Subject: Hydraulic robot arm kit for next year's science range

Hello all,

We sell science kits to schools and parents. For next year we want a flat-pack hydraulic robot arm that a child of eight or over builds and then works by hand, with water. It should show how pressure in one place does work in another. There must be no batteries or mains, and no tools, screws or wet glue. We plan 30,000 kits a year.

The arm has to turn through 120 degrees, in about two seconds for a full swing. It must also raise, bend and grip. Each motion has its own control on a panel beside the arm. We want 300 mm of reach from the turning axis, and it must pick things up off the table. It should grip things 10 to 80 mm wide and carry 60 g anywhere it can reach. Please include a light box for it to carry. Reckon on 30 N from a child's thumb, and 50 N for a hard shove.

It stands loose on a school desk. The arm's base may be no more than 170 mm wide, so that it goes on our classroom shelving. A child carries the whole set built and filled, so keep that under 900 g. Every piece must fit a box of 400 x 300 x 80 mm inside. It will be used indoors, and water will be spilt on it. EN 71 applies.

The packed kit must cost us no more than 8 euros to make, or the shop price won't work.

Our maker is a general toy and craft-kit works. It has moulding presses, routers, laser cutters, punch presses, printing and die-cutting lines, vacuum forming and a sewing room. It buys metal parts, tubing, rubber goods and disposable plastics from the usual trade suppliers.

Regards,
Product manager, science kits

---

## What a child's thumb can give

Each motion is a pair of equal cylinders joined by a hose. A 10 ml syringe has a 15.8 mm bore, or 196 mm². I allow 4 N of drag a piston and 0.8 bar of usable suction.

- Push: 30 − 2 × 4 = 22 N; in a hard shove, 50 − 8 = 42 N.
- Pull: 0.08 × 196 − 4 = 11.7 N.

Pull is about half of push, so it sizes every motion that must work both ways. A full swing moves 9.9 ml in two seconds. In a 2 mm nozzle that is 1.6 m/s, or about 0.01 bar of velocity pressure, so standard nozzles will do.

## Choices that shape the kit

| Choice | Alternative | Why it loses |
|---|---|---|
| Bought 10 ml syringes | 5 ml, about 12.5 mm bore | 0.08 × 123 − 4 = 5.8 N of pull; the loaded swivel needs about 7 N |
| Laser-cut board | Moulded panels | 67 outlines at, say, 3,000 euros a cavity is 6.7 euros a kit in the first year, against an 8 euro limit |
| Rack and pinion for the swivel | Crank | 61 mm of stroke over 120° gives a 35 mm crank; its lever falls to about 18 mm at the ends, 0.21 N m against 0.28, and the syringe must swing |
| Skids 158 mm apart, in nearly all the width allowed | Ballast | 60 g of steel takes the filled set past 900 g; see below |

## Keeping it on its feet

The skids are 158 mm apart over their outer faces, with 5.5 mm of floor outside each, so the base is 169 mm wide. At 134 mm apart, I estimate, the arm would tip with 60 g at full reach beyond 45° of swivel. Carrying 60 g to 60° needs a half-track of 67 × sin 60°/sin 45° = 82 mm, which makes the base over 170 mm wide. At 79 mm the limit is about 56°.

At full reach and the 62° stops the centre of mass lies 67 × sin 62°/sin 45° = 84 mm out. To bring it in to 79 mm, 0.65 × (84 − 79)/(380 × sin 62° − 79) = 0.013 kg must come off the load, so the arm carries about 45 g anywhere. Ballast doesn't fit: 60 g of steel would take the filled set to 916 g, and still leave the centre of mass at 0.65 × 84/0.71 = 77 mm, too close on estimated masses.

No chart stops a child from tipping it, so the reach must come down from 380 mm towards the 300 asked. With the pads at 270 mm the centre of mass is about 67 mm out at the stops, and at 300 mm about 67 + (84 − 67) × 30/110 = 72 mm, 7 mm inside the skids, to be proved on a weighed set. A shorter boom or forearm has to be worked out, with new places for the elbow cylinder's pins and new ranges that still bring the pads down to the table. The model doesn't have this yet.

## Turning the turret

The swivel syringe lies fixed in the base and pushes a straight rack. Two stacked 24-tooth, module 2 pinions give a constant 24 mm lever. Sixty degrees takes 25.1 mm, and the stops stand at 26 mm.

Turret disc and keeper clamp a hub and a 2 mm shim between them. The deck and two 0.8 mm PTFE washers run in that 5 mm gap, with 5 − 3 − 1.6 = 0.4 mm of end play. Two wedges through the cheeks' tabs draw the stack tight on board from 2.8 to 3.2 mm thick. Three journals, 15.5 mm in 16 mm holes close under the pinions, take the tooth thrust, so the hub never rubs on the deck.

## Boom, forearm and jaws

The boom is 191 mm between pivots, and the jaw pivots are 164.5 mm beyond the elbow. The shoulder cylinder pivots on arms cut in one piece with the cheeks, so its thrust stays in the plane of the board.

| Motion | Available | Needed |
|---|---|---|
| Swivel, pulling | 11.7 N × 24 mm = 0.28 N m | about 0.17, an estimate |
| Shoulder, pushing up | 22 × 64 = 1.41 N m | under 1.2: 0.29 kg of arm, water and load, all taken at 392 mm |
| Elbow, pulling up | 11.7 × 62 = 0.73 N m | under 0.43: 0.17 kg, all at 253 mm |
| Jaw, pulling shut | 11.7 × 10.2 = 0.12 N m, 1.4 N at the pad | a friction coefficient of 0.6/(2 × 1.4) = 0.21 |

The moving masses are estimates. The most heavily bent pin joins the shoulder clevis to the boom: 21 N a side on a 12.2 mm arm bends a 4.5 mm pin to 29 MPa in a hard shove. ABS yields at about 40.

## Pieces and how they are made

| Pieces | Material, process | What that asks of the shape |
|---|---|---|
| Walls, plates, boxes, gears | 3 mm moisture-resistant MDF, laser-cut; shims 2 mm | Flat profiles; slots 0.1 mm under their tabs |
| Pins, clips, sleeves | ABS, injection-moulded | 28 a kit, 840,000 a year, which pays for the moulds; draft on clips and sleeves |
| Jaw pads | 4 mm EVA foam, steel-rule die | Window and outline in one stroke; self-adhesive |
| Carrying box | 2 mm foam board, steel-rule die | Tabs and slots |
| Syringes, hoses, pinch clamps, washers, bands | Bought | Boards are cut to suit them |

Moulded pins also avoid the cut ends of wire, which EN 71 would have us dress. Some tabs have necks for silicone bands, so that they can't pull out. Working forces go through shoulders, hooks and wedges, not through the press fit.

## Water lines

The hoses are clear PVC, 3.5 x 6 mm: 250 mm for the swivel, 500 elbow, 700 shoulder and 800 grip. The grip hose runs through the boom and turret. Keyhole clips hold the long runs on the base. The panel's four syringes stand at 36 mm pitch.

## Order of building

1. Fit guides, bed, rack and swivel syringe to the floor.
2. Lower in the spindle while the gears are in plain view, timing hole to timing hole.
3. Add the hub stack, deck and turret, then drive the wedges.
4. Add walls and feet, and build the boom without its back.
5. Fill and bleed the shoulder, elbow and grip syringes in the hand, wipe them dry, and build their boxes and the forearm round them.
6. Pin the arm together, closing the boom over the grip hose before the elbow syringe goes in, and build the panel. Bleed the swivel syringe in place, slip a pinch clamp over each of the arm's three hoses, then connect the hoses.

Pins come out once their clips are off. The arm's three cylinders can't be bled where they sit, because the shoulder and elbow nozzles point down and the jaws limit the grip stroke. Air in those lines means taking a cylinder out.

## Check against the brief

| Target | Verdict |
|---|---|
| 120° swivel | Met: ±60°, stops at 62° |
| Full swing in two seconds | To be tested; the nozzle allows it |
| Raise, bend and grip, each with its own control | Met: 42° at the shoulder, 40° at the elbow, 38° a jaw |
| 300 mm reach | Met: about 380 mm at most, to be cut back to no less than 300 |
| Pick up off the table | Met, from about 240 to 265 mm out, with the boom within some 2° of its lowest; to be checked again once the reach is cut |
| Grip 10 to 80 mm | Opening met: 3 mm shut, 93 mm open at the pads' rear edges. The pads tilt as they open, so the hold on wide or round things is to be tested |
| Light box to carry | Included: an 83 mm foam cube, for jaws that open to 93 mm. Only the pads' rear edges meet it, so it is to be tried, and made narrower if it slips |
| Carry 60 g anywhere | **Missed**: tips beyond about 56° of swivel at full reach, until the reach is cut; by estimate good everywhere with the boom above 53° or the pads within 270 mm, and with 45 g anywhere |
| 30 N thumb, 50 N shove | Met on pin stress; hose grip at 2.4 bar to be tested. The panel stands loose and the whole set weighs under 9 N, so a 30 N push, or the 20 N pull that 0.8 bar of suction takes, slides it unless it is held: a finger hold against both has to be drawn and tried |
| Base 170 mm wide | Met: 169 mm over the floor |
| 900 g built and filled | **At risk**: 780 g + 64 g of water + 12 g allowed for three clamps = 856 g, which leaves 44 g, and the sealer has to come out of that. The boards are 640 g of that at 0.75 g/cm³, and board 7% heavier, as 3 mm MDF often is, would use it up. The finished set must be weighed, and the arm lightened if it is over |
| Every piece in the box | Met: the largest is the floor, 292 x 169 mm; packing the whole kit to be tried |
| No batteries, tools, screws or wet glue | Met in layout; building by eight-year-olds to be tested |
| Spilt water | **Missed**: the cut edges are bare, as are both faces of many boards, the panel's floor on the desk among them, and even moisture-resistant MDF swells if left wet, though less than plain board. All cut edges and bare faces must be sealed, and the slots cut to suit; the model doesn't show this yet. How long a spill may stand is to be tested, and the instructions say to wipe spills up at once |
| EN 71 | To be tested: part 1 for edges and gaps that pinch, with its small-parts warning for under-threes, part 2 for flammability, part 3 for migration from paint, board and plastics |
| 8 euros | Not costed; one main board, no panel moulds and stock syringes serve it; clamps, sealing and the dearer board add to it. Bought parts and laser time for 30,000 kits a year have to be priced, and boards merged or left out if the kit comes to more |

One more trade-off is mine. There is no wrist, so the pads tilt with the forearm. Piston drag holds the empty arm, but not a load, and with two hands for grip, boom and swivel a child would drop it. So the arm's three hoses each carry a bought pinch clamp beside the panel, which shuts the water in the cylinder. The clamps are still to be tried on so thick a hose; until they hold, the hand stays on the plunger. These hoses' runs are drawn only as lines, so the clamps aren't drawn.

I won't release the kit until the reach is cut, the panel stays put, the clamps hold, the boards have been sealed and tested wet, and the set is weighed, costed and passed to EN 71.

design.py (build123d, millimetres) builds the pieces and their assembly, and ends with product, the parts list, where each made piece names the folder of its shop programs. Its other words: bodies: what moves as one, the first standing still; joins: how the copies of a body hold; joints: a tree, each at 0 in the pose drawn; flexible: thin and springy; stops: copies that meet at the end of a range; loops: pins that close a linkage; couples: gears, screws, belts and cables; cables: drawn only; order: each copy with the way it comes from, and how far; show: about six seconds of the product at work; beside: lies by the product; tube: a soft hose that may be pinched shut; in_place: wound, tied or threaded where it sits; carries: the load of its use; yearly: how many are made in a year; spec: the ratings, loads, sizes and flows of such a product; drives: what moves each axis; tools: tool points with their payload. Part 1 of 2:

FILE: design.py
"""Hydraulic robot arm kit: laser-cut boards, moulded pins and clips, and four pairs of water-filled syringes."""

from math import acos, asin, atan2, cos, degrees, dist, pi, radians, sin, sqrt, tan

from build123d import *


# Boards and fits
T = 3  # printed moisture-resistant MDF
THIN = 2  # board of the shims
GRIP = 0.1  # a slot is this much shorter and narrower than its tab; working forces go through shoulders, hooks and wedges
PLAY = 0.3  # between boards that move
PROUD = T + 1.5  # a tab that stands out of its slot
TALL = 2 * T  # a tab that stands well out
SUNK = T - 0.5  # a tab that ends inside its slot
WALL_TAB = 15
VENT_W = 2.3  # every vent and slit

# Silicone bands, stretched into the necks of tabs so that these can't pull out
BAND, BAND_BORE, BAND_NECK, BAND_CORNER = 1.8, 8, 0.5, 1.6
BAND_TAB, BAND_HEAD = 12, 3.5

# Pins and their clips
PIN_D, PIN_HOLE = 4.5, 4.9
AXLE_HEAD, PIN_HEAD, HEAD_H = 12, 11, 1.5
GROOVE_D, GROOVE_W, PIN_TIP, END_PLAY = 3.3, 1.5, 1.1, 0.5
KNURL_W, KNURL_L = 1.2, 2.5
RING_D, RING_T, RING_BORE, RING_THROAT, RING_BACK = 11, 1.3, 3.5, 2.7, 1.6
SLEEVE_D, SLEEVE_BORE = 8, 5.2  # it clears the axle's ribs

# Syringe, 10 ml with its scale running on to 12, with a Luer slip nozzle to ISO 80369-7
BARREL_D, BORE, BARREL_L, BARREL_CONE = 17.5, 15.8, 78, 2
NOZZLE_TIP, NOZZLE_L, NOZZLE_BORE, LUER_TAPER = 4, 9, 2, 0.06
FLANGE_D, FLANGE_T, EAR_W, EAR_SPAN = 20, 2, 13, 26
THUMB_D, THUMB_T = 18.5, 2
RIB_W, RIB_T, NECK_W, NECK_L, NECK_TAPER = 14.5, 1.2, 9, 18, 8
PISTON_L, TRAVEL, SCALE_ML = 7, 70, 12  # the piston's travel to the barrel's lip is never used
MM_A_ML = 1000 / (pi * BORE**2 / 4)
SHUT = 16  # flange seat to thumb face, with the plunger right in
PLUNGER_L = SHUT + TRAVEL
NOZZLE_END = BARREL_L + BARREL_CONE + NOZZLE_L
COLLAR = BARREL_D + PLAY  # a barrel slips through a board
HOSE_D, HOSE_BORE, HOSE_LAP, HOSE_HOLE, CLIP_THROAT = 6, 3.5, 7, 7.5, 5
SWIVEL_HOSE = [((241, -62, 31), (0, -1, 0)), ((219, -143, 26), (-0.45, -1, -0.05))]  # places on its way, and its direction there

# Base
FLOOR_Z, DECK_Z, WALL_FOOT, WALL_TOP = 14, 47, 9, 53
FLOOR_TOP, DECK_TOP = FLOOR_Z + T, DECK_Z + T
NEAR_Y, WAIST_Y, FAR_Y, FRONT_X, REAR_X = -49.5, 4.5, 36, -60, 169
DECK_CORNERS = [(-52, NEAR_Y), (REAR_X, NEAR_Y), (REAR_X, WAIST_Y), (74, WAIST_Y), (25, FAR_Y), (-44, FAR_Y), (FRONT_X, 22), (FRONT_X, -42.5)]
NEAR, REAR, WAIST, SLANT, FAR, FAR_CORNER, FRONT, NEAR_CORNER = zip(DECK_CORNERS, DECK_CORNERS[1:] + DECK_CORNERS[:1])
DECK_TABS = {NEAR: (25.5, 110.5, 182.5), REAR: (27,), WAIST: (38.5, 78), SLANT: (30,), FAR: (35,), FRONT: (15.5, 52)}  # along each wall
FLOOR_TABS = {NEAR: (29.5, 133), REAR: (27,), WAIST: (78,), SLANT: (30,), FAR: (35,)}
CORNER_TAB = 5
FRONT_TAB, GRILLE_AT, GRILLE_PITCH, GRILLE_L = 10, (13.5, 39.5), 4.2, 11
TREAD_Y, TREAD_R = 84.5, 5  # the base may be 170 wide
FRONT_TREAD, TREAD_NOSE, REAR_TREAD = (-110, -64), -118, (108, 155)
SKID_L, SKID_Y, SKID_XS = 98.5, 77.5, (-87, 132)
TOE_L, TOE_Y, TOE_X = 121, 24.5, -97
FEET = [(x, side * SKID_Y) for x in SKID_XS for side in (-1, 1)] + [(TOE_X, side * TOE_Y) for side in (-1, 1)]
FOOT_TIP, FOOT_RAMP, FOOT_SOLE, FOOT_ARCH = 6, 9, 24, 2.5
BULKHEAD_X, WING_SPAN, WING_TOP, WING_CLIP = REAR_TREAD[1] - T, 52, 46, (43.5, 36)
REAR_CLIP_Z, REAR_CLIP_TOP = 57, 65

# Swivel drive
RAM_Y, RAM_Z = (NEAR_Y + WAIST_Y) / 2, (FLOOR_TOP + DECK_Z) / 2
WAIST_HALF = (WAIST_Y - NEAR_Y) / 2
SWIVEL_SEAT_X, SWIVEL_OUT = 126, 26  # also the stroke to each stop
FLANGE_STOP_X = SWIVEL_SEAT_X - FLANGE_T - PLAY - T
SWIVEL_THUMB_X = SWIVEL_SEAT_X - SHUT - SWIVEL_OUT
HOLDER_TAB, HOLDER_TAB_Y = 8, 14
TRACK_X, TRACK_L, TRACK_W, TRACK_Y = 70.5, 81, 6, 7.75
SLIDER_X, SLIDER_SPAN = 71, (-42.5, -9)
MODULE, TEETH, PRESSURE_ANGLE, BACKLASH = 2, 24, 20, 0.3
PITCH_R = MODULE * TEETH / 2
RACK_Z, RACK_BACK, RACK_NOSE, RACK_SEAT, RACK_GAPS = RAM_Z - T / 2, -38, -33.5, -19, range(-5, 8)
PINION_Z, JOURNAL_Z = RAM_Z - T, FLOOR_TOP + END_PLAY
MARK_D, PINION_MARK, RACK_MARK = 3, 17, 32  # timing holes
BED_LAYERS, BED_END = 3, 40
STOP_L, STOP_Y, STOP_PEG, STOP_PEG_X = 34, -41, 8, 10
STOP_X = SLIDER_X - T - SWIVEL_OUT - STOP_L / 2
GUIDE_XS, GUIDE_LIP, GUIDE_TAB, GUIDE_TAB_Y = (-14, -7), -34.5, 8, -41.5
BRIDGE_X, BRIDGE_TAB_Y, POST_X, POST_Y = -43.5, -27, -34, 26
GUIDE_BACK, BRIDGE_END, POST_W = NEAR_Y + T, -PITCH_R + 8, 14
PEG, PEG_Y = 5, -43

# Turret. Disc and keeper carry the arm's weight and tilt on two slip washers; the journals, close under the pinions, take the rack's thrust
DISC_D = 67
SLIP_BORE, SLIP_D, SLIP_T = 52, 65, 0.8  # PTFE washer with the diameters of DIN 988
HUB_D, HUB_HOLE, KEEPER_D = SLIP_BORE - 0.5, 54, 66  # the hub never touches the deck
JOURNAL_D, JOURNAL_PLAY = 16, 0.5
DISC_Z = DECK_TOP + SLIP_T
TURRET_Z, HUB_Z = DISC_Z + T, DISC_Z - T
KEEPER_Z = HUB_Z - THIN - T  # hub and deck are equally thick, so the shim less both washers is the end play, 0.4
SPINDLE_STEPS, SPINDLE_LAP = (9, 22, 16), 34  # widths in journals, pinions and hub; height of the halving
WEDGE_X, WEDGE_H, WEDGE_TAPER, WEDGE_SPAN, WEDGE_HEAD = 4, 3.5, 1 / 6, (-10, 5), 6  # from the cheek's outer face
CHEEK_TAB = 18
SHOULDER, CHEEK_R, CHEEK_FRONT, CHEEK_KNEE = (8.5, 193), 13.5, -25, 82
BRACKET_PIN, EYE_R, BRACKET_ARM, BRACKET_SLOPE = (-52, 141), 9.5, 7.5, 38
WEB_TOP, WEB_TAB, WEB_TAB_Z, WEB_SLOT, WEB_SLOT_Z = 122, 13, 88.5, 9, 90
TURRET_BACK_X, TURRET_BACK_HALF, TURRET_BACK_TOP = SHOULDER[0] + CHEEK_R, 16, 203
WEB_FOOT, TIE_TAB, TIE_TAB_Y, HOSE_ARCH, HOSE_ARCH_TOP = 24, 6, 10.5, 12, 88

# Inner faces of the plates, from the arm's middle plane outward
ARM_Y = 9.5
BOOM_Y = ARM_Y + T + PLAY
BOOM_OUT = BOOM_Y + 2 * T
CHEEK_Y = BOOM_OUT + PLAY
CLEVIS_Y = RIB_T / 2 + T  # outer face of a clevis
LONG_SLEEVE, SHORT_SLEEVE = (half - CLEVIS_Y - END_PLAY for half in (BOOM_Y, ARM_Y))
LONG_AXLE, MIDDLE_AXLE, SHORT_AXLE = (2 * half + END_PLAY for half in (CHEEK_Y + T, CHEEK_Y, BOOM_Y + T))  # head to groove

# Boom, along its length and toward its underside
BOOM_L, BOOM_W, BOOM_RISE = 191, 25, 59.5
EAR_PIN, LUG_PIN, EAR_NOTCH = (131, 13.5), (55.5, 0), 14
BOOM_RIBS, BOOM_RIB_TAB, BOOM_HOSE = (26, 76, 156), 7, -6
BELLY, BELLY_TABS, BACK, BACK_TABS, COVER_TAB = (10, 100), (35, 85), (72, 163), (84, 146), 12

# Cylinder boxes, across and along the syringe from the lug's pin
SHOULDER_LUG, ELBOW_LUG = 21, 34
BOX_HALF, BOX_FOOT, BOX_SEAT, BOX_NECK, BOX_TOP, BOX_HEAD = 10.5, -11.5, 78, 71, 88, 15
BOX_BOTTOM, LUG_COVER_FOOT, BOX_SLIT_AT, BOX_SLIT_L = -8.5, 13, (-8, 65), 18
OUTER_TABS, LUG_SIDE_TABS = (11, 58), (25, 58)

# Clevises and crosshead, from the thumb face
CLEVIS_HALF, CLEVIS_PIN, CLEVIS_R = 12, 13, 10.5
CROSSHEAD_HALF, CROSSHEAD_PIN, CROSSHEAD_NOSE = 13, (6.5, 10.5), 16.5  # it stands where its links reach the jaws
HEEL, LOCK_LUG, LOCK_AT, CLEVIS_SHOULDER, RIB_SLIT = 8.5, 11, -1, 6.5, 2.2

# Forearm, from the elbow
TAIL, ARM_HALF, GRIP_Z, GRIP_SEAT = 73, 13, 5, -116.5
ARM_RIBS, ARM_RIB_FOOT = (-36, 48.5), -7
ARM_TOP, ARM_TOP_TABS = (-20.5, 71), (-3, 55)
SLOPE, SLOPE_TAB = ((-39, 20.5), (-22, ARM_HALF)), 6
COWL_Z, COWL_Y, COWL_FRONT, COWL_SIDE = SLOPE[0][1], 17, -124.5, (-117.5, -49.5)
COWL_TABS, COWL_TAB, NOSE_TABS, NOSE_TAB = (-103.5, -65.5), 9, (-106, -69), 11
VENT_X, VENT_Z, VENT_PITCH, VENT_L = -103, 8, 4.6, 19
RAIL_END, NOSE_THROAT, NOSE_SHOULDER = -144, -154.5, -126
NOSE_TENON = NOSE_TAB + T

# Gripper
CROSSHEAD_Z = GRIP_Z - RIB_T / 2 - T
LINK_Z = CROSSHEAD_Z - PLAY - T
JAW_Z = LINK_Z - PLAY - T
NOSE_Z = JAW_Z - PLAY - T
JAW_PIN_L, CROSSHEAD_PIN_L = 2 * T + PLAY, 3 * T + RIB_T + PLAY  # head to groove
JAW_X, JAW_Y, JAW_BOSS, JAW_OPEN = -164.5, 27.5, 8.5, 30
LEVER, LINK_L, LINK_W = 21.5, 14, 11
JAW_WIDEST, JAW_HEEL, JAW_HEEL_W, JAW_STOP_X, JAW_STOP_Y = 39, 14, 7, -152, 23.5
PAD_X, PAD_FACE, PAD_L, PAD_H, FOAM, TENON = -88, 26, 47, 42, 4, 14
PAD_R, PAD_WINDOW = 1, (21, 8)
JAW_FOOT = PAD_FACE - FOAM - T
JAW_TEETH = [(-75.5, 1, 4), (-64.5, -10, 2), (-48.5, -16, 50), (-32.5, -11, 69), (-17.5, -4.5, 69)]  # middle and turn of each

# Console
CONSOLE_AT, CONSOLE_TURN = (106.5, -246), -45
CONSOLE_W, CONSOLE_D, CONSOLE_H, CONSOLE_WEB, PITCH = 172, 76, 46, 60, 36
CONSOLE_Z = CONSOLE_H / 2
PANEL_W, PANEL_H, PANEL_TAB, PANEL_YS = 170, 31, 13, (6, 68)
CONSOLE_TAB_YS = (17, 59)
DIVIDER_TAB_YS = (38, CONSOLE_TAB_YS[1])
SHIM_W, SHIM_HEAD = 9.5, 12
HOOK_L, HOOK_DROP = 2.5, 1.5
# The water in each pair, in ml besides the hose's. It stays within one syringe's scale, so a control's piston bottoms while its cylinder's is still
# 11 mm or more inside the barrel; the outer two plungers stand where their water puts them
FILL = {"elbow": 10, "grip": 10, "swivel": 11.5, "shoulder": 11}
HOSE_CUT = {"elbow": 500, "grip": 800, "swivel": 250, "shoulder": 700}  # with slack for the whole range
RAMS = {"elbow": 3, "grip": 4, "swivel": 1, "shoulder": 2}  # the syringe that each control feeds
CONTROL_XS = [(k - 1.5) * PITCH for k in range(4)]
DIVIDER_XS = [k * PITCH for k in range(-2, 3)]

# Crate
CRATE, CRATE_AT, FINGER, FINGER_AT = 83, (-340, 16), 16, 24
CRATE_T = 2
CRATE_LIDS = (3, 74.5)  # the bottom stands one web above the table

# Ranges, in degrees from the pose as drawn
SWIVEL_RANGE, SHOULDER_RANGE, ELBOW_RANGE, GRIP_RANGE = (-60, 60), (-38, 4), (-37, 3), (JAW_OPEN - JAW_WIDEST + 1, JAW_OPEN)


# Sketch features that the boards share


def outline(corners, mode=Mode.ADD):
    """A closed outline; a corner's third number is its radius."""
    face = Face(Wire.make_polygon([corner[:2] for corner in corners]))
    for x, y, *radius in corners:
        if radius:
            face = face.fillet_2d(radius[0], [face.vertices().sort_by_distance((x, y, 0))[0]])
    add(face, mode=mode)


def both_halves(corners):
    """The corners of one half, and their images across the y axis."""
    return corners + [(-x, *rest) for x, *rest in reversed(corners) if x]


def block(x0, x1, y0, y1, radius=0, mode=Mode.ADD):
    with Locations(((x0 + x1) / 2, (y0 + y1) / 2)):
        if radius:
            RectangleRounded(abs(x1 - x0), abs(y1 - y0), radius, mode=mode)
        else:
            Rectangle(abs(x1 - x0), abs(y1 - y0), mode=mode)


def tabs(places, length, reach=PROUD, turn=0):
    """Tabs on an edge; their round corners lead them in."""
    with Locations(*places):
        RectangleRounded(length, 2 * reach, min(1.5, reach / 4), rotation=turn)


def banded_tab(x, y, turn=0, length=BAND_TAB, board=T):
    """A tab toward +y, or turned from there, with a neck for a band just beyond the board that it passes through."""
    with Locations(Location((x, y, 0), turn)):
        tabs([(0, 0)], length, board + BAND_HEAD)
        holes([(side * (length / 2 - BAND_NECK + BAND / 2), board + BAND / 2) for side in (-1, 1)], BAND)


def slots(places, length, turn=0, width=T):
    with Locations(*places):
        Rectangle(length - GRIP, width - GRIP, rotation=turn, mode=Mode.SUBTRACT)


def holes(places, diameter=PIN_HOLE):
    with Locations(*places):
        Circle(diameter / 2, mode=Mode.SUBTRACT)


def hose_clip(x, y, top):
    """A keyhole with a flared mouth, into which a hose is pushed."""
    holes([(x, y)], HOSE_HOLE)
    with Locations((x, 0)):
        outline(both_halves([(CLIP_THROAT / 2, y), (CLIP_THROAT / 2, top - 3, 3), (CLIP_THROAT / 2 + 3, top + 1)]), Mode.SUBTRACT)


def along(wall):
    """The start of a wall's inner face, with x along it and y into the base."""
    (x0, y0), (x1, y1) = wall
    return Location((x0, y0, 0), degrees(atan2(y1 - y0, x1 - x0)))


def deck_tab(wall):
    return FRONT_TAB if wall == FRONT else WALL_TAB


def wall_slots(wall):
    slots([(x, DECK_Z + T / 2) for x in DECK_TABS[wall]], deck_tab(wall))
    if wall in FLOOR_TABS:
        slots([(x, FLOOR_Z + T / 2) for x in FLOOR_TABS[wall]], WALL_TAB)


def spindle_slot(width):
    for turn in (0, 90):
        slots([(0, 0)], width, turn)


def cheek_slots():
    slots([(0, side * (CHEEK_Y + T / 2)) for side in (-1, 1)], CHEEK_TAB)


def thumb_seat(half):
    """A T-slot for the thumb disc and one rib of a plunger, and the lugs for two bands that bind both layers on it."""
    for side in (-1, 1):
        banded_tab(side * half, LOCK_AT, -side * 90, LOCK_LUG, 0)
    block(-THUMB_D / 2, THUMB_D / 2, -THUMB_T + GRIP / 2, -GRIP / 2, mode=Mode.SUBTRACT)
    block(-RIB_SLIT / 2, RIB_SLIT / 2, -HEEL, -THUMB_T / 2, mode=Mode.SUBTRACT)


# Base


def make_floor():
    (front, heel), (rear, end) = FRONT_TREAD, REAR_TREAD
    near_x, far_x = NEAR[0][0], FAR[1][0]
    with BuildPart() as floor:
        with BuildSketch():
            outline([
                (front, -TREAD_Y, TREAD_R), (heel, -TREAD_Y, TREAD_R), (heel, NEAR_Y - 5), (near_x, NEAR_Y - 5), NEAR[0],
                (rear, NEAR_Y), (rear, -TREAD_Y, TREAD_R), (end, -TREAD_Y, 1), (end, NEAR_Y), *REAR, (end, WAIST_Y),
                (end, TREAD_Y, TREAD_R), (rear, TREAD_Y, TREAD_R), (rear, WAIST_Y), *SLANT, FAR[1], (far_x, FAR_Y + 9, 2), (heel, FAR_Y + 9, 2),
                (heel, TREAD_Y, TREAD_R), (front, TREAD_Y, TREAD_R), (front, 55, 20), (TREAD_NOSE, 30, 20), (TREAD_NOSE, -30, 20), (front, -55, 20),
            ])
            for wall, places in FLOOR_TABS.items():
                with Locations(along(wall)):
                    tabs([(x, 0) for x in places], WALL_TAB)
            for wall in (NEAR_CORNER, FAR_CORNER):
                with Locations(along(wall)):
                    slots([(dist(*wall) / 2, -T / 2)], CORNER_TAB)
            slots(FEET, BAND_TAB)
            slots([(x + T / 2, PEG_Y) for x in (*GUIDE_XS, BRIDGE_X)] + [(POST_X + T / 2, POST_Y)], PEG, 90)
            slots([(FLANGE_STOP_X + T / 2, RAM_Y + side * HOLDER_TAB_Y) for side in (-1, 1)], HOLDER_TAB, 90)
            slots([(x + T / 2, RAM_Y) for x in (SWIVEL_SEAT_X, BULKHEAD_X)], BAND_TAB, 90)
            slots([(STOP_X + side * STOP_PEG_X, STOP_Y) for side in (-1, 1)], STOP_PEG)
        extrude(amount=T)
    return floor.part


def make_bed():
    """Three layers lie on the floor. They are the journals' bearing, and hold the rack's guides square and at their distance from it."""
    with BuildPart() as bed:
        with BuildSketch():
            outline(DECK_CORNERS)
            block(BED_END, REAR_X, NEAR_Y, FAR_Y, mode=Mode.SUBTRACT)
            slots([(x + T / 2, (GUIDE_BACK + GUIDE_LIP) / 2) for x in GUIDE_XS], GUIDE_LIP - GUIDE_BACK, 90)
            slots([(BRIDGE_X + T / 2, (GUIDE_BACK + BRIDGE_END) / 2)], BRIDGE_END - GUIDE_BACK, 90)
            slots([(POST_X + T / 2, POST_Y)], POST_W, 90)
            slots([(STOP_X, STOP_Y)], STOP_L)
            holes([(0, 0)], JOURNAL_D)
        extrude(amount=T)
    return bed.part


def make_deck():
    with BuildPart() as deck:
        with BuildSketch():
            outline(DECK_CORNERS)
            for wall, places in DECK_TABS.items():
                with Locations(along(wall)):
                    tabs([(x, 0) for x in places], deck_tab(wall))
            holes([(0, 0)], HUB_HOLE)
            with Locations(*[(TRACK_X, RAM_Y + side * TRACK_Y) for side in (-1, 1)]):
                SlotOverall(TRACK_L, TRACK_W, mode=Mode.SUBTRACT)
            slots([(x + T / 2, GUIDE_TAB_Y) for x in GUIDE_XS] + [(BRIDGE_X + T / 2, BRIDGE_TAB_Y), (POST_X + T / 2, POST_Y)], GUIDE_TAB, 90)
            slots([(FLANGE_STOP_X + T / 2, RAM_Y + side * HOLDER_TAB_Y) for side in (-1, 1)], HOLDER_TAB, 90)
            slots([(x + T / 2, RAM_Y) for x in (SWIVEL_SEAT_X, BULKHEAD_X)], BAND_TAB, 90)
        extrude(amount=T)
    return deck.part


def foot(length):
    half = length / 2
    with BuildPart() as board:
        with BuildSketch():
            outline(both_halves([(half - FOOT_SOLE - FOOT_ARCH, FOOT_ARCH), (half - FOOT_SOLE, 0), (half, 0, 1), (half, FOOT_TIP, 1), (half - FOOT_RAMP, FLOOR_Z, 2)]))
            banded_tab(0, FLOOR_Z)
        extrude(amount=T)
    return board.part


def make_skid():
    return foot(SKID_L)


def make_toe():
    return foot(TOE_L)


def make_near_wall():
    start, length = NEAR[0][0], dist(*NEAR)
    step = REAR_TREAD[0] - start
    with BuildPart() as wall:
        with BuildSketch():
            outline([(0, WALL_FOOT, 2), (step, WALL_FOOT, 2), (step, FLOOR_TOP), (length, FLOOR_TOP), (length, WALL_TOP, 2), (0, WALL_TOP, 2)])
            wall_slots(NEAR)
            block(BULKHEAD_X - start, BULKHEAD_X + T - start, FLOOR_TOP, WING_TOP, mode=Mode.SUBTRACT)
        extrude(amount=T)
    return wall.part


def make_waist_wall():
    length, step = dist(*WAIST), REAR_X - REAR_TREAD[0]
    with BuildPart() as wall:
        with BuildSketch():
            outline([(0, FLOOR_TOP), (step, FLOOR_TOP), (step, WALL_FOOT, 2), (length, WALL_FOOT), (length, WALL_TOP), (0, WALL_TOP, 2)])
            wall_slots(WAIST)
            block(REAR_X - BULKHEAD_X - T, REAR_X - BULKHEAD_X, FLOOR_TOP, WING_TOP, mode=Mode.SUBTRACT)
        extrude(amount=T)
    return wall.part


def make_slant_wall():
    with BuildPart() as wall:
        with BuildSketch():
            block(2, dist(*SLANT), WALL_FOOT, WALL_TOP, 1)
            wall_slots(SLANT)
        extrude(amount=T)
    return wall.part


def make_far_wall():
    with BuildPart() as wall:
        with BuildSketch():
            block(0, dist(*FAR), WALL_FOOT, WALL_TOP, 1)
            wall_slots(FAR)
        extrude(amount=T)
    return wall.part


def make_front_wall():
    length, half = dist(*FRONT), FRONT_TAB / 2 + 2.5
    with BuildPart() as wall:
        with BuildSketch():
            block(0, length, FLOOR_TOP, DECK_TOP)
            with Locations(*[(x, 0) for x in DECK_TABS[FRONT]]):
                outline(both_halves([(half + 2, DECK_TOP), (half, WALL_TOP, 2)]))
            wall_slots(FRONT)
            with Locations(GRILLE_AT), GridLocations(GRILLE_PITCH, 0, 4, 1):
                SlotOverall(GRILLE_L, VENT_W, rotation=90, mode=Mode.SUBTRACT)
        extrude(amount=T)
    return wall.part


def corner_wall(edge, top):
    with BuildPart() as wall:
        with BuildSketch():
            block(0, dist(*edge), FLOOR_TOP, top)
            tabs([(dist(*edge) / 2, FLOOR_TOP)], CORNER_TAB)
        extrude(amount=T)
    return wall.part


def make_near_corner():
    return corner_wall(NEAR_CORNER, DECK_TOP)


def make_far_corner():
    return corner_wall(FAR_CORNER, WALL_TOP)


def make_rear_wall():
    with BuildPart() as wall:
        with BuildSketch():
            with Locations((WAIST_HALF, 0)):
                outline(both_halves([(WAIST_HALF + T, WALL_FOOT, 2), (WAIST_HALF + T, WALL_TOP, 2), (11, WALL_TOP, 5), (9.5, REAR_CLIP_TOP, 3)]))
            hose_clip(WAIST_HALF, REAR_CLIP_Z, REAR_CLIP_TOP)
            wall_slots(REAR)
            holes([(WAIST_HALF, RAM_Z)], COLLAR)
        extrude(amount=T)
    return wall.part


def make_bulkhead():
    """Carries the swivel barrel; its wings reach through the walls and hold two hoses."""
    with BuildPart() as bulkhead:
        with BuildSketch():
            outline(both_halves([(WING_SPAN, FLOOR_TOP), (WING_SPAN, WING_TOP, 2), (WAIST_HALF, WING_TOP), (WAIST_HALF, DECK_Z)]))
            banded_tab(0, DECK_Z)
            tabs([(0, FLOOR_TOP)], BAND_TAB)
            holes([(0, RAM_Z)], COLLAR)
            for side in (-1, 1):
                hose_clip(side * WING_CLIP[0], WING_CLIP[1], WING_TOP)
        extrude(amount=T)
    return bulkhead.part


def flange_holder(places, tab, hole):
    with BuildPart() as holder:
        with BuildSketch():
            block(-WAIST_HALF + 3, WAIST_HALF - 3, FLOOR_TOP, DECK_Z)
            tabs([(x, DECK_Z) for x in places], tab, TALL)
            tabs([(x, FLOOR_TOP) for x in places], tab)
            holes([(0, RAM_Z)], hole)
        extrude(amount=T)
    return holder.part


def make_flange_stop():
    return flange_holder((-HOLDER_TAB_Y, HOLDER_TAB_Y), HOLDER_TAB, THUMB_D + PLAY)


def make_flange_seat():
    return flange_holder((0,), BAND_TAB, COLLAR)


def make_rack_guide():
    """Carries the rack and backs it against the pinions."""
    with BuildPart() as guide:
        with BuildSketch():
            block(GUIDE_BACK, GUIDE_LIP, FLOOR_TOP, DECK_Z)
            banded_tab(GUIDE_TAB_Y, DECK_Z, length=GUIDE_TAB)
            tabs([(PEG_Y, FLOOR_TOP)], PEG)
            block(RACK_BACK - PLAY, GUIDE_LIP, RACK_Z - PLAY, RACK_Z + T + PLAY, mode=Mode.SUBTRACT)
        extrude(amount=T)
    return guide.part


def make_rack_bridge():
    with BuildPart() as bridge:
        with BuildSketch():
            block(GUIDE_BACK, BRIDGE_END, FLOOR_TOP, DECK_Z)
            tabs([(BRIDGE_TAB_Y, DECK_Z)], GUIDE_TAB)
            tabs([(PEG_Y, FLOOR_TOP)], PEG)
            block(RACK_BACK - 1, -PITCH_R + MODULE + 1, RACK_Z - 1, RACK_Z + T + 1, mode=Mode.SUBTRACT)
        extrude(amount=T)
    return bridge.part


def make_deck_post():
    with BuildPart() as post:
        with BuildSketch():
            block(-POST_W / 2, POST_W / 2, FLOOR_TOP, DECK_Z)
            banded_tab(0, DECK_Z, length=GUIDE_TAB)
            tabs([(0, FLOOR_TOP)], PEG)
        extrude(amount=T)
    return post.part


# Swivel drive


def make_rack():
    """Lies on the cylinder's line, and takes its thumb disc in a T-slot. Its timing hole faces the pinions' when the arm points ahead."""
    pitch, flank = pi * MODULE, tan(radians(PRESSURE_ANGLE))
    tip, root, half = -PITCH_R + MODULE, -PITCH_R - 1.25 * MODULE, pitch / 4 + BACKLASH / 4
    first, seat, shoulder, tail = RACK_GAPS[0] * pitch, SLIDER_X - T, SLIDER_X + T, SWIVEL_THUMB_X + THUMB_T + 7
    near, far = SLIDER_SPAN
    with BuildPart() as rack:
        with BuildSketch():
            outline([
                (RACK_NOSE, RACK_BACK, 1.5), (shoulder, RACK_BACK), (shoulder, near, 1), (tail, near, 2), (tail, far, 2), (shoulder, far, 1), (shoulder, RACK_SEAT),
                (seat - 1, RACK_SEAT), (seat - 6, tip), (first, tip), (first, root), (RACK_NOSE, root, 1),
            ])
            with Locations(*[(k * pitch, 0) for k in RACK_GAPS]):
                outline(both_halves([(half - 1.25 * MODULE * flank, root, 0.4), (half + MODULE * flank, tip)]), Mode.SUBTRACT)
            slots([(SWIVEL_THUMB_X + THUMB_T / 2, RAM_Y)], THUMB_D + 2 * PLAY, 90, THUMB_T)
            block(SWIVEL_THUMB_X + THUMB_T / 2, tail, RAM_Y - NECK_W / 2 - PLAY, RAM_Y + NECK_W / 2 + PLAY, mode=Mode.SUBTRACT)
            holes([(0, -RACK_MARK)], MARK_D)
        extrude(amount=T)
    return rack.part


def make_slider():
    """Two of these carry the rack's tail between floor and deck; their horns run in the deck's tracks."""
    with BuildPart() as slider:
        with BuildSketch():
            block(*SLIDER_SPAN, FLOOR_TOP + PLAY, DECK_Z - PLAY, 1)
            tabs([(RAM_Y + side * TRACK_Y, DECK_Z) for side in (-1, 1)], TRACK_W - 2 * PLAY, TALL)
            slots([((RACK_BACK + RACK_SEAT) / 2, RAM_Z)], RACK_SEAT - RACK_BACK)
        extrude(amount=T)
    return slider.part


def make_rack_stop():
    """The sliders meet its edge at the end of the outward stroke; the piston bottoms at the other."""
    with BuildPart() as stop:
        with BuildSketch():
            block(-STOP_L / 2, STOP_L / 2, FLOOR_TOP, DECK_Z)
            tabs([(side * STOP_PEG_X, FLOOR_TOP) for side in (-1, 1)], STOP_PEG, T)
        extrude(amount=T)
    return stop.part


def make_pinion():
    base_r = PITCH_R * cos(radians(PRESSURE_ANGLE))
    root_r, tip_r = PITCH_R - 1.25 * MODULE, PITCH_R + MODULE

    def involute(r):
        return tan(acos(base_r / r)) - acos(base_r / r)

    def flank(r, side):
        angle = (pi * MODULE / 2 - BACKLASH / 2) / (2 * PITCH_R) + involute(PITCH_R) - involute(max(r, base_r))
        return r * cos(angle), side * r * sin(angle)

    with BuildPart() as pinion:
        with BuildSketch(mode=Mode.PRIVATE) as tooth:
            with BuildLine():
                for side in (-1, 1):
                    Line(flank(root_r - 1, side), flank(base_r, side))
                    ThreePointArc(flank(base_r, side), flank(PITCH_R, side), flank(tip_r, side))
                for r in (root_r - 1, tip_r):
                    Line(flank(r, -1), flank(r, 1))
            make_face()
        with BuildSketch():
            Circle(root_r)
            with PolarLocations(0, TEETH, start_angle=-90):
                add(tooth.sketch)
            spindle_slot(SPINDLE_STEPS[1])
            holes([(0, -PINION_MARK)], MARK_D)
        extrude(amount=T)
    return pinion.part


def make_journal():
    with BuildPart() as journal:
        with BuildSketch():
            Circle((JOURNAL_D - JOURNAL_PLAY) / 2)
            spindle_slot(SPINDLE_STEPS[0])
        extrude(amount=T)
    return journal.part


def spindle_disc(diameter, thickness=T):
    with BuildPart() as disc:
        with BuildSketch():
            Circle(diameter / 2)
            spindle_slot(SPINDLE_STEPS[2])
            cheek_slots()
        extrude(amount=thickness)
    return disc.part


def make_hub():
    return spindle_disc(HUB_D)


def make_hub_shim():
    return spindle_disc(HUB_D, THIN)


def make_keeper():
    return spindle_disc(KEEPER_D)


def spindle_blade(slit_to):
    """One of two that are halved into a cross; its shoulders carry the pinions and the keeper."""
    journal, pinion, hub = (width / 2 for width in SPINDLE_STEPS)
    seat = JOURNAL_Z + BED_LAYERS * T
    with BuildPart() as blade:
        with BuildSketch():
            outline(both_halves([
                (journal, JOURNAL_Z, 0.8), (journal, seat), (JOURNAL_D / 2 - 1, seat), (pinion + 2, PINION_Z - 1), (pinion + 2, PINION_Z), (pinion, PINION_Z),
                (pinion, KEEPER_Z, 1), (hub, KEEPER_Z), (hub, HUB_Z + SUNK, 1),
            ]))
            block(-(T - GRIP) / 2, (T - GRIP) / 2, SPINDLE_LAP, slit_to, mode=Mode.SUBTRACT)
        extrude(amount=T)
    return blade.part


def make_spindle():
    return spindle_blade(DISC_Z)


def make_spindle_vane():
    return spindle_blade(JOURNAL_Z)


def make_wedge():
    """Driven through a cheek's tab, it draws keeper, shim and hub up against the disc, on board from 2.8 to 3.2 thick."""
    tip, neck = WEDGE_SPAN
    with BuildPart() as wedge:
        with BuildSketch():
            outline([
                (tip, 0, 0.5), (tip, -WEDGE_H - tip * WEDGE_TAPER, 0.5), (neck, -WEDGE_H - neck * WEDGE_TAPER), (neck, -WEDGE_HEAD, 0.5),
                (neck + T, -WEDGE_HEAD, 0.5), (neck + T, 0, 0.5),
            ])
        extrude(amount=T)
    return wedge.part


def make_slip_washer():
    with BuildPart() as washer:
        with BuildSketch():
            Circle(SLIP_D / 2)
            holes([(0, 0)], SLIP_BORE)
        extrude(amount=SLIP_T)
    return washer.part


# Turret


def make_turret_disc():
    with BuildPart() as disc:
        with BuildSketch():
            Circle(DISC_D / 2)
            slots([(0, 0)], WEB_FOOT, 90)
            slots([(TURRET_BACK_X + T / 2, side * TIE_TAB_Y) for side in (-1, 1)], TIE_TAB, 90)
            cheek_slots()
        extrude(amount=T)
    return disc.part


def make_turret_web():
    with BuildPart() as web:
        with BuildSketch():
            block(-CHEEK_Y, CHEEK_Y, TURRET_Z, WEB_TOP)
            tabs([(side * CHEEK_Y, WEB_TAB_Z) for side in (-1, 1)], WEB_TAB, turn=90)
            tabs([(0, TURRET_Z)], WEB_FOOT, SUNK)
            tabs([(side * TIE_TAB_Y, WEB_TOP) for side in (-1, 1)], TIE_TAB)
            with Locations((0, WEB_TOP)):
                SlotOverall(2 * (WEB_TOP - WEB_SLOT_Z), WEB_SLOT, rotation=90, mode=Mode.SUBTRACT)
        extrude(amount=T)
    return web.part


def make_turret_tie():
    """Lies on the web, holds the back, and leads the grip hose down between them."""
    with BuildPart() as tie:
        with BuildSketch():
            block(-T / 2 - T, TURRET_BACK_X, -CHEEK_Y, CHEEK_Y)
            slots([(0, side * TIE_TAB_Y) for side in (-1, 1)], TIE_TAB, 90)
            tabs([(TURRET_BACK_X, side * TIE_TAB_Y) for side in (-1, 1)], TIE_TAB, turn=90)
            with Locations((TURRET_BACK_X, 0)):
                SlotOverall(2 * (TURRET_BACK_X - TALL), HOSE_ARCH, mode=Mode.SUBTRACT)
        extrude(amount=T)
    return tie.part


def make_turret_back():
    with BuildPart() as back:
        with BuildSketch():
            block(-TURRET_BACK_HALF, TURRET_BACK_HALF, TURRET_Z, TURRET_BACK_TOP, 1)
            tabs([(side * TIE_TAB_Y, TURRET_Z) for side in (-1, 1)], TIE_TAB, SUNK)
            slots([(side * TIE_TAB_Y, WEB_TOP + T / 2) for side in (-1, 1)], TIE_TAB)
            with Locations((0, TURRET_Z)):
                SlotOverall(2 * (HOSE_ARCH_TOP - TURRET_Z), HOSE_ARCH, rotation=90, mode=Mode.SUBTRACT)
        extrude(amount=T)
    return back.part


def make_cheek():
    """In one piece with the two arms that carry the shoulder cylinder, so that its thrust stays in the board's plane."""
    x, z = SHOULDER
    with BuildPart() as cheek:
        with BuildSketch():
            outline([(CHEEK_FRONT, TURRET_Z), (x + CHEEK_R, TURRET_Z), (x + CHEEK_R, z), (x - CHEEK_R * cos(radians(10)), z + CHEEK_R * sin(radians(10))), (CHEEK_FRONT, CHEEK_KNEE, 30)])
            with Locations(SHOULDER):
                Circle(CHEEK_R)
            with Locations(BRACKET_PIN):
                Circle(EYE_R)
                block(0, -BRACKET_PIN[0], EYE_R - BRACKET_ARM, EYE_R)
                with Locations(Rot(0, 0, -BRACKET_SLOPE)):
                    block(0, -BRACKET_PIN[0], -EYE_R, BRACKET_ARM - EYE_R)
            tabs([(0, TURRET_Z)], CHEEK_TAB, TURRET_Z - PINION_Z - 2 * T - END_PLAY)
            block(WEDGE_X - (T - GRIP) / 2, WEDGE_X + (T - GRIP) / 2, KEEPER_Z - WEDGE_H, KEEPER_Z + 1, mode=Mode.SUBTRACT)
            slots([(0, WEB_TAB_Z)], WEB_TAB, 90)
            holes([SHOULDER, BRACKET_PIN])
        extrude(amount=T)
    return cheek.part


def ring(diameter):
    with BuildPart() as washer:
        with BuildSketch():
            Circle(diameter / 2)
            holes([(0, 0)])
        extrude(amount=T)
    return washer.part


def make_spacer():
    return ring(2 * EYE_R)


# Boom


def boom_bar():
    with Locations((BOOM_L / 2, 0)):
        SlotCenterToCenter(BOOM_L, BOOM_W)
    holes([(0, 0), LUG_PIN, (BOOM_L, 0)])
    slots([(x, 0) for x in BOOM_RIBS], BOOM_RIB_TAB, 90)


def make_boom_inner():
    with BuildPart() as plate:
        with BuildSketch():
            boom_bar()
            tabs([(x, BOOM_W / 2) for x in BELLY_TABS] + [(x, -BOOM_W / 2) for x in BACK_TABS], COVER_TAB)
            with Locations(EAR_PIN):
                Circle(EYE_R)
            holes([EAR_PIN])
        extrude(amount=T)
    return plate.part


def make_boom_outer():
    with BuildPart() as plate:
        with BuildSketch():
            boom_bar()
            holes([EAR_PIN], EAR_NOTCH)
        extrude(amount=T)
    return plate.part


def make_boom_rib():
    """The grip hose is clipped in from behind, before the boom's back goes on."""
    with BuildPart() as rib:
        with BuildSketch():
            Rectangle(2 * BOOM_Y, BOOM_W)
            tabs([(side * BOOM_Y, 0) for side in (-1, 1)], BOOM_RIB_TAB, 2 * T + 1, 90)
            with Locations(Rot(0, 0, 180)):
                hose_clip(0, -BOOM_HOSE, BOOM_W / 2)
        extrude(amount=T)
    return rib.part


def boom_cover(span, places):
    block(*span, -BOOM_OUT, BOOM_OUT, 1.5)
    slots([(x, side * (BOOM_Y + T / 2)) for x in places for side in (-1, 1)], COVER_TAB)


def make_boom_belly():
    with BuildPart() as cover:
        with BuildSketch():
            boom_cover(BELLY, BELLY_TABS)
            outline([(BELLY[1], -10), (BELLY[1], 10), (BELLY[1] - 7, 5), (BELLY[1] - 7, -5)], Mode.SUBTRACT)
        extrude(amount=T)
    return cover.part


def make_boom_back():
    with BuildPart() as cover:
        with BuildSketch():
            boom_cover(BACK, BACK_TABS)
        extrude(amount=T)
    return cover.part


# Cylinder boxes and plunger ends


def box_side(lug, slit=False):
    with BuildPart() as plate:
        with BuildSketch():
            outline(both_halves([(BOX_HALF, BOX_FOOT), (BOX_HALF, BOX_NECK), (BOX_HEAD, BOX_NECK + 3, 1), (BOX_HEAD, BOX_TOP - 3.5, 1), (BOX_HEAD - 8, BOX_TOP, 2)]))
            outline([(BOX_HALF, BOX_FOOT), (lug, -EYE_R), (lug, EYE_R), (BOX_HALF, EYE_R)])
            with Locations((lug, 0)):
                Circle(EYE_R)
            tabs([(-BOX_HALF, y) for y in OUTER_TABS] + [(BOX_HALF, y) for y in LUG_SIDE_TABS], COVER_TAB, T + 1, 90)
            slots([(0, BOX_SEAT + FLANGE_T / 2)], EAR_W, width=FLANGE_T + PLAY)
            slots([(0, BOX_BOTTOM + T / 2)], BAND_TAB)
            holes([(lug, 0)])
            if slit:
                with Locations(BOX_SLIT_AT):
                    SlotOverall(BOX_SLIT_L, VENT_W, rotation=90, mode=Mode.SUBTRACT)
        extrude(amount=T)
    return plate.part


def make_shoulder_box_side():
    return box_side(SHOULDER_LUG)


def make_elbow_box_side():
    return box_side(ELBOW_LUG, slit=True)


def box_cover(foot_at, places):
    with BuildPart() as cover:
        with BuildSketch():
            block(-ARM_Y - 2 * T, ARM_Y + 2 * T, foot_at, BOX_NECK, 1.5)
            slots([(side * (ARM_Y + T / 2), y) for y in places for side in (-1, 1)], COVER_TAB, 90)
        extrude(amount=T)
    return cover.part


def make_long_box_cover():
    return box_cover(BOX_FOOT, OUTER_TABS)


def make_short_box_cover():
    return box_cover(LUG_COVER_FOOT, LUG_SIDE_TABS)


def make_box_bottom():
    with BuildPart() as bottom:
        with BuildSketch():
            Rectangle(2 * BOX_HALF, 2 * ARM_Y)
            for side in (-1, 1):
                banded_tab(0, side * ARM_Y, 90 - side * 90)
            holes([(0, 0)], HOSE_HOLE)
        extrude(amount=T)
    return bottom.part


def make_clevis():
    with BuildPart() as clevis:
        with BuildSketch():
            outline(both_halves([(CLEVIS_HALF, -HEEL), (CLEVIS_HALF, CLEVIS_SHOULDER), (CLEVIS_R * cos(radians(15)), CLEVIS_PIN + CLEVIS_R * sin(radians(15)))]))
            with Locations((0, CLEVIS_PIN)):
                Circle(CLEVIS_R)
            thumb_seat(CLEVIS_HALF)
            holes([(0, CLEVIS_PIN)])
        extrude(amount=T)
    return clevis.part


def make_crosshead():
    with BuildPart() as crosshead:
        with BuildSketch():
            block(-CROSSHEAD_HALF, CROSSHEAD_HALF, -HEEL, CROSSHEAD_NOSE, 1)
            thumb_seat(CROSSHEAD_HALF)
            holes([(side * CROSSHEAD_PIN[0], CROSSHEAD_PIN[1]) for side in (-1, 1)])
        extrude(amount=T)
    return crosshead.part


# Forearm


def make_forearm_side():
    """Its fork takes the nose plate, and the lower prong holds the jaw stop up; the nose plate's tenons carry the cylinder's push."""
    rail, stop, step = CROSSHEAD_Z - PLAY, NOSE_Z - PEG, JAW_STOP_X + T / 2
    with BuildPart() as plate:
        with BuildSketch():
            outline([
                (TAIL, -ARM_HALF), (TAIL, ARM_HALF), SLOPE[1], SLOPE[0], (COWL_FRONT + 4.5, COWL_Z), (COWL_FRONT, COWL_Z - 6.5, 2), (COWL_FRONT, rail, 1),
                (RAIL_END, rail, 1), (RAIL_END, NOSE_Z + T - GRIP / 2, 1), (GRIP_SEAT, NOSE_Z + T - GRIP / 2),
                (GRIP_SEAT, NOSE_Z + GRIP / 2), (step + PLAY, NOSE_Z + GRIP / 2, 1), (step + PLAY, stop), (step - T, stop, 0.5), (step - T, stop - T, 1),
                (RAIL_END, stop - T, 5), (COWL_FRONT - 4, -ARM_HALF),
            ])
            with Locations((TAIL, 0)):
                Circle(ARM_HALF)
            tabs([(x, ARM_HALF) for x in ARM_TOP_TABS], COVER_TAB, T + 2)
            tabs([(x, COWL_Z) for x in COWL_TABS], COWL_TAB, T + 2)
            with Locations(along(SLOPE)):
                tabs([(dist(*SLOPE) / 2, 0)], SLOPE_TAB)
            slots([(x + T / 2, 0) for x in ARM_RIBS], BAND_TAB, 90)
            slots([(GRIP_SEAT - FLANGE_T / 2, GRIP_Z)], EAR_W, 90, FLANGE_T + PLAY)
            slots([(x + (NOSE_TENON - NOSE_TAB) / 2, NOSE_Z + T / 2) for x in NOSE_TABS], NOSE_TENON)
            holes([(0, 0), (TAIL, 0)])
        extrude(amount=T)
    return plate.part


def make_forearm_rib():
    with BuildPart() as rib:
        with BuildSketch():
            block(-ARM_Y, ARM_Y, ARM_RIB_FOOT, ARM_HALF)
            for side in (-1, 1):
                banded_tab(side * ARM_Y, 0, -side * 90)
            holes([(0, GRIP_Z)], HOSE_HOLE)
        extrude(amount=T)
    return rib.part


def make_forearm_top():
    with BuildPart() as top:
        with BuildSketch():
            block(*ARM_TOP, -ARM_Y - 2 * T, ARM_Y + 2 * T, 1.5)
            slots([(x, side * (ARM_Y + T / 2)) for x in ARM_TOP_TABS for side in (-1, 1)], COVER_TAB)
        extrude(amount=T)
    return top.part


def make_cowl_top():
    with BuildPart() as top:
        with BuildSketch():
            block(COWL_FRONT + 1, SLOPE[0][0], -ARM_Y - T, ARM_Y + T, 1)
            block(*COWL_SIDE, -COWL_Y, COWL_Y)
            slots([(x, side * (ARM_Y + T / 2)) for x in COWL_TABS for side in (-1, 1)], COWL_TAB)
        extrude(amount=T)
    return top.part


def make_cowl_slope():
    with BuildPart() as slope:
        with BuildSketch():
            block(0, dist(*SLOPE), -ARM_Y - T, ARM_Y + T)
            slots([(dist(*SLOPE) / 2, side * (ARM_Y + T)) for side in (-1, 1)], SLOPE_TAB, width=2 * T)
        extrude(amount=T)
    return slope.part

def make_cowl_side():
    front, rear = COWL_SIDE
    with BuildPart() as plate:
        with BuildSketch():
            outline([(front, -ARM_HALF + 4, 2), (front + 5, -ARM_HALF - 0.5, 2), (rear, -ARM_HALF - 0.5, 4), (rear, COWL_Z + T / 2, 1), (front, COWL_Z + T / 2, 2)])
            slots([(x, NOSE_Z + T / 2) for x in NOSE_TABS], NOSE_TAB)
            with Locations((VENT_X, VENT_Z)), GridLocations(VENT_PITCH, 0, 4, 1):
                SlotOverall(VENT_L, VENT_W, rotation=90, mode=Mode.SUBTRACT)
        extrude(amount=T)
    return plate.part


def make_nose_plate():
    """Carries both jaw pivots. Its tenons pass through the forearm's sides, and their ends carry the cowl's."""
    front, rear = COWL_SIDE
    with BuildPart() as nose:
        with BuildSketch():
            outline([
                (NOSE_THROAT, 0), (NOSE_THROAT, JAW_Y - JAW_BOSS, 2), (JAW_X, JAW_Y - JAW_BOSS), (JAW_X, JAW_Y + JAW_BOSS), (NOSE_SHOULDER, JAW_Y + JAW_BOSS, 1.5),
                (front - 2, COWL_Y), (GRIP_SEAT, COWL_Y), (GRIP_SEAT, ARM_Y), (rear, ARM_Y, 1), (rear, 0),
            ])
            with Locations((JAW_X, JAW_Y)):
                Circle(JAW_BOSS)
            for x in NOSE_TABS:
                block(x - NOSE_TAB / 2, x - NOSE_TAB / 2 + NOSE_TENON, 0, COWL_Y, 1)
            tabs([(x, COWL_Y) for x in NOSE_TABS], NOSE_TAB)
            holes([(JAW_X, JAW_Y)])
            slots([(JAW_STOP_X, JAW_STOP_Y)], PEG, 90)
            mirror(about=Plane.XZ)
        extrude(amount=T)
    return nose.part


def make_jaw_stop():
    """Its two pegs stand through the nose plate and meet the jaws' heels before the links can go over centre."""
    with BuildPart() as stop:
        with BuildSketch():
            block(-JAW_STOP_Y - PEG, JAW_STOP_Y + PEG, NOSE_Z - PEG, NOSE_Z, 1)
            tabs([(side * JAW_STOP_Y, NOSE_Z) for side in (-1, 1)], PEG, 2 * T + 1)
            block(-JAW_STOP_Y - PEG, JAW_STOP_Y + PEG, NOSE_Z - 2 * PEG, NOSE_Z - PEG, mode=Mode.SUBTRACT)
        extrude(amount=T)
    return stop.part


def make_tail_disc():
    return ring(2 * ARM_HALF - 2 * PLAY)


# Gripper


def make_jaw():
    """About its pivot, as it lies when the gripper is shut."""
    flank = JAW_Y - JAW_STOP_Y - PEG / 2
    with BuildPart() as jaw:
        with BuildSketch():
            outline([
                (JAW_BOSS, 0), (LINK_W / 2, LEVER), (-LINK_W / 2, LEVER), (-7, -0.5, 8), (-54, -21.5, 22), (-80, 8, 6), (-75, 15, 2), (-75, JAW_FOOT),
                (-104, JAW_FOOT), (-104, 16.5, 1), (-88, 3.5, 40), (-56, -28.5, 28), (JAW_BOSS * sin(radians(19)), -JAW_BOSS * cos(radians(19))),
            ])
            Circle(JAW_BOSS)
            with Locations((0, LEVER)):
                Circle(LINK_W / 2)
            with Locations(*[Location((x, y, 0), turn) for x, y, turn in JAW_TEETH]):
                RectangleRounded(5.5, 5.5, 0.8)
            tabs([(PAD_X, JAW_FOOT)], TENON, T + 2.5)
            with Locations(Rot(0, 0, -JAW_WIDEST)):
                block(0, JAW_HEEL, flank - JAW_HEEL_W, flank, 1)
            holes([(0, 0), (0, LEVER)])
        extrude(amount=T)
    return jaw.part


def make_link():
    with BuildPart() as link:
        with BuildSketch():
            with Locations((LINK_L / 2, 0)):
                SlotCenterToCenter(LINK_L, LINK_W)
            holes([(0, 0), (LINK_L, 0)])
        extrude(amount=T)
    return link.part


def make_pad_plate():
    with BuildPart() as plate:
        with BuildSketch():
            RectangleRounded(PAD_L, PAD_H, PAD_R)
            slots([(0, 0)], TENON)
        extrude(amount=T)
    return plate.part


def make_pad():
    """Self-adhesive foam, with a window for the jaw's tenon."""
    with BuildPart() as pad:
        with BuildSketch():
            RectangleRounded(PAD_L, PAD_H, PAD_R)
            SlotOverall(*PAD_WINDOW, mode=Mode.SUBTRACT)
        extrude(amount=FOAM)
    return pad.part


# Pins and clips


def pivot_pin(head, shank, knurl=KNURL_L):
    """A low domed head, four ribs that seat it in the first board, a solid shank that the others turn on, and a groove for a clip."""
    r, root, collar = PIN_D / 2, GROOVE_D / 2, shank + GROOVE_W
    with BuildPart() as pin:
        with BuildSketch(Plane.XZ):
            with BuildLine():
                Polyline(
                    (head / 2, -HEAD_H + 0.5), (head / 2, -0.1), (r, 0), (r, shank), (root, shank), (root, collar), (r, collar), (r, collar + PIN_TIP - 0.4),
                    (r - 0.4, collar + PIN_TIP), (0, collar + PIN_TIP), (0, -HEAD_H),
                )
                TangentArc((0, -HEAD_H), (head / 2, -HEAD_H + 0.5), tangent=(1, 0))
            make_face()
        revolve(axis=Axis.Z)
        with BuildSketch(Plane.XY.offset(-0.5)):
            for turn in (0, 90):
                Rectangle(head, KNURL_W, rotation=turn)
            Circle((PIN_HOLE + GRIP) / 2, mode=Mode.INTERSECT)
        extrude(amount=knurl + 0.5)
    return pin.part


def make_long_axle():
    return pivot_pin(AXLE_HEAD, LONG_AXLE)


def make_middle_axle():
    return pivot_pin(AXLE_HEAD, MIDDLE_AXLE)


def make_short_axle():
    return pivot_pin(AXLE_HEAD, SHORT_AXLE, T + KNURL_L)


def make_jaw_pin():
    return pivot_pin(PIN_HEAD, JAW_PIN_L)


def make_crosshead_pin():
    return pivot_pin(PIN_HEAD, CROSSHEAD_PIN_L)


def make_pin_clip():
    """An E-clip that snaps sideways into a pin's groove, mouth toward +x. Its jaws spring on the whole thin half ring behind them, at a strain under 2%."""
    with BuildPart() as clip:
        with BuildSketch(mode=Mode.PRIVATE) as windows:
            Circle(RING_D / 2 - RING_BACK)
            block(0, RING_D, -RING_D, RING_D, mode=Mode.SUBTRACT)
            Rectangle(RING_D, RING_T, mode=Mode.SUBTRACT)
            fillet([corner for corner in windows.vertices() if corner.center().length > RING_BORE], 0.6)
        with BuildSketch():
            Circle(RING_D / 2)
            holes([(0, 0)], RING_BORE)
            add(windows.sketch, mode=Mode.SUBTRACT)
            with Locations(Rot(0, 0, -90)):
                outline(both_halves([(RING_THROAT / 2, 0), (RING_THROAT / 2, RING_BORE / 2), (PIN_D / 2, RING_D / 2)]), Mode.SUBTRACT)
        extrude(amount=RING_T, taper=1)
    return clip.part


def sleeve(length):
    """One to each side keeps a clevis in the middle of its axle."""
    with BuildPart() as tube:
        with BuildSketch():
            Circle(SLEEVE_D / 2)
            holes([(0, 0)], SLEEVE_BORE)
        extrude(amount=length, taper=0.6)
    return tube.part


def make_long_sleeve():
    return sleeve(LONG_SLEEVE)


def make_short_sleeve():
    return sleeve(SHORT_SLEEVE)


# Bands, bought


def band(length, width):
    """As it lies on a board, stretched round a neck of this length and width."""
    with BuildPart() as cord:
        with BuildSketch(Plane.XY.offset(BAND / 2), mode=Mode.PRIVATE) as loop:
            RectangleRounded(length + BAND - GRIP, width + BAND - GRIP, BAND_CORNER)
        with BuildSketch(Plane.YZ), Locations(((width + BAND - GRIP) / 2, BAND / 2)):
            Circle(BAND / 2)
        sweep(path=loop.sketch.wire())
    return cord.part


def make_tab_band():
    return band(BAND_TAB - 2 * BAND_NECK, T)


def make_lug_band():
    return band(LOCK_LUG - 2 * BAND_NECK, 2 * CLEVIS_Y)


def make_guide_band():
    return band(GUIDE_XS[1] + T - GUIDE_XS[0], GUIDE_TAB - 2 * BAND_NECK)


def make_shim_band():
    return band(SHIM_W, THIN)


def make_post_band():
    """On so short a tab it stays round."""
    with BuildPart() as cord, Locations((0, 0, BAND / 2)):
        Torus((BAND_BORE + BAND - END_PLAY) / 2, BAND / 2)
    return cord.part


# Console


def console_outline():
    half, web = CONSOLE_W / 2, CONSOLE_WEB
    outline(both_halves([(half, 0, 1), (half, CONSOLE_D, 1), (web, CONSOLE_D), (web, CONSOLE_D - 5), (0, 49)]))
    slots([(x, y) for x in DIVIDER_XS[::4] for y in CONSOLE_TAB_YS], BAND_TAB, 90)


def make_console_plate():
    with BuildPart() as plate:
        with BuildSketch():
            console_outline()
            for side in (-1, 1):
                outline([(side * (CONSOLE_WEB - 1), 26), (side * (CONSOLE_WEB - 1), 56), (side * 21, 41)], Mode.SUBTRACT)
        extrude(amount=T)
    return plate.part


def make_console_floor():
    """Lies with its V toward the user, and takes the thumbs' push from all five ribs, so that the front wall spans only one syringe."""
    with BuildPart() as plate:
        with BuildSketch():
            console_outline()
            slots([(x, CONSOLE_D - y) for x in DIVIDER_XS[1:4] for y in DIVIDER_TAB_YS], BAND_TAB, 90)
        extrude(amount=T)
    return plate.part


def console_panel(drop=0):
    SlotOverall(PANEL_W, PANEL_H)
    slots([(x, -drop) for x in DIVIDER_XS], PANEL_TAB, 90)


def make_console_wall():
    with BuildPart() as wall:
        with BuildSketch():
            console_panel()
            holes([(x, 0) for x in CONTROL_XS], COLLAR)
        extrude(amount=T)
    return wall.part


def make_retainer():
    """Drops behind the ribs' hooks, and holds the four flanges against the console's front wall."""
    with BuildPart() as retainer:
        with BuildSketch():
            console_panel(HOOK_DROP)
            with Locations(*[(x, PANEL_H / 2) for x in CONTROL_XS]):
                SlotCenterToCenter(PANEL_H, THUMB_D + 0.5, rotation=90, mode=Mode.SUBTRACT)
        extrude(amount=T)
    return retainer.part


def console_rib(top, feet):
    front, back, foot = PANEL_YS[0] + T, PANEL_YS[1], T - CONSOLE_Z
    block(front, back, foot, top)
    tabs([(x, foot) for x in feet], BAND_TAB, T)
    notch = PANEL_YS[0] - FLANGE_T
    tabs([(front, 0)], PANEL_TAB, 2 * T + FLANGE_T + PLAY + HOOK_L, 90)
    block(notch - T - PLAY, notch, PANEL_TAB / 2 - HOOK_DROP, PANEL_TAB / 2, mode=Mode.SUBTRACT)
    tabs([(back, 0)], PANEL_TAB, turn=90)


def make_console_divider():
    with BuildPart() as divider:
        with BuildSketch():
            console_rib(PANEL_H / 2, DIVIDER_TAB_YS)
        extrude(amount=T)
    return divider.part


def make_console_end():
    top = CONSOLE_Z - T
    with BuildPart() as end:
        with BuildSketch():
            console_rib(top, CONSOLE_TAB_YS)
            for x in CONSOLE_TAB_YS:
                banded_tab(x, top)
        extrude(amount=T)
    return end.part


def make_shim():
    """Stands between two flanges and keeps their ears across the retainer's slots. A band sits above its lower head."""
    top, foot = PANEL_H / 2, -PANEL_H / 2 - BAND
    with BuildPart() as shim:
        with BuildSketch():
            block(-SHIM_W / 2, SHIM_W / 2, foot - 1, top + 1)
            with Locations((0, top + 2.2), (0, foot - 2.2)):
                RectangleRounded(SHIM_HEAD, 4, 1.5)
            slots([(0, 0)], PANEL_TAB, 90)
        extrude(amount=THIN)
    return shim.part


# Crate


def make_crate_lid():
    inside = CRATE - 2 * CRATE_T
    with BuildPart() as lid:
        with BuildSketch():
            Rectangle(inside, inside)
            with PolarLocations(inside / 2, 4):
                tabs([(0, side * FINGER_AT) for side in (-1, 1)], FINGER, CRATE_T, 90)
        extrude(amount=CRATE_T)
    return lid.part


def make_crate_wall():
    with BuildPart() as wall:
        with BuildSketch():
            block(-CRATE / 2, CRATE / 2 - CRATE_T, 0, CRATE)
            slots([(side * FINGER_AT, z + CRATE_T / 2) for side in (-1, 1) for z in CRATE_LIDS], FINGER, width=CRATE_T)
        extrude(amount=CRATE_T)
    return wall.part


# Syringe, bought


def make_barrel():
    """From the flange's seat; the nozzle points to -z."""
    cone, root = BARREL_L + BARREL_CONE, (NOZZLE_TIP + LUER_TAPER * NOZZLE_L) / 2
    floor, mouth = TRAVEL + PISTON_L, RIB_W / 2 + 0.15
    with BuildPart() as barrel:
        with BuildSketch():
            Circle(FLANGE_D / 2)
            RectangleRounded(EAR_W, EAR_SPAN, 2)
            holes([(0, 0)], 2 * mouth)
        extrude(amount=FLANGE_T)
        with BuildSketch(Plane.XZ):
            outline([
                (BORE / 2, 0), (BARREL_D / 2, 0), (BARREL_D / 2, -BARREL_L), (root, -cone), (NOZZLE_TIP / 2, -NOZZLE_END),
                (NOZZLE_BORE / 2, -NOZZLE_END), (NOZZLE_BORE / 2, -floor - BARREL_CONE), (BORE / 2, -floor),
            ])
        revolve(axis=Axis.Z)
    return barrel.part
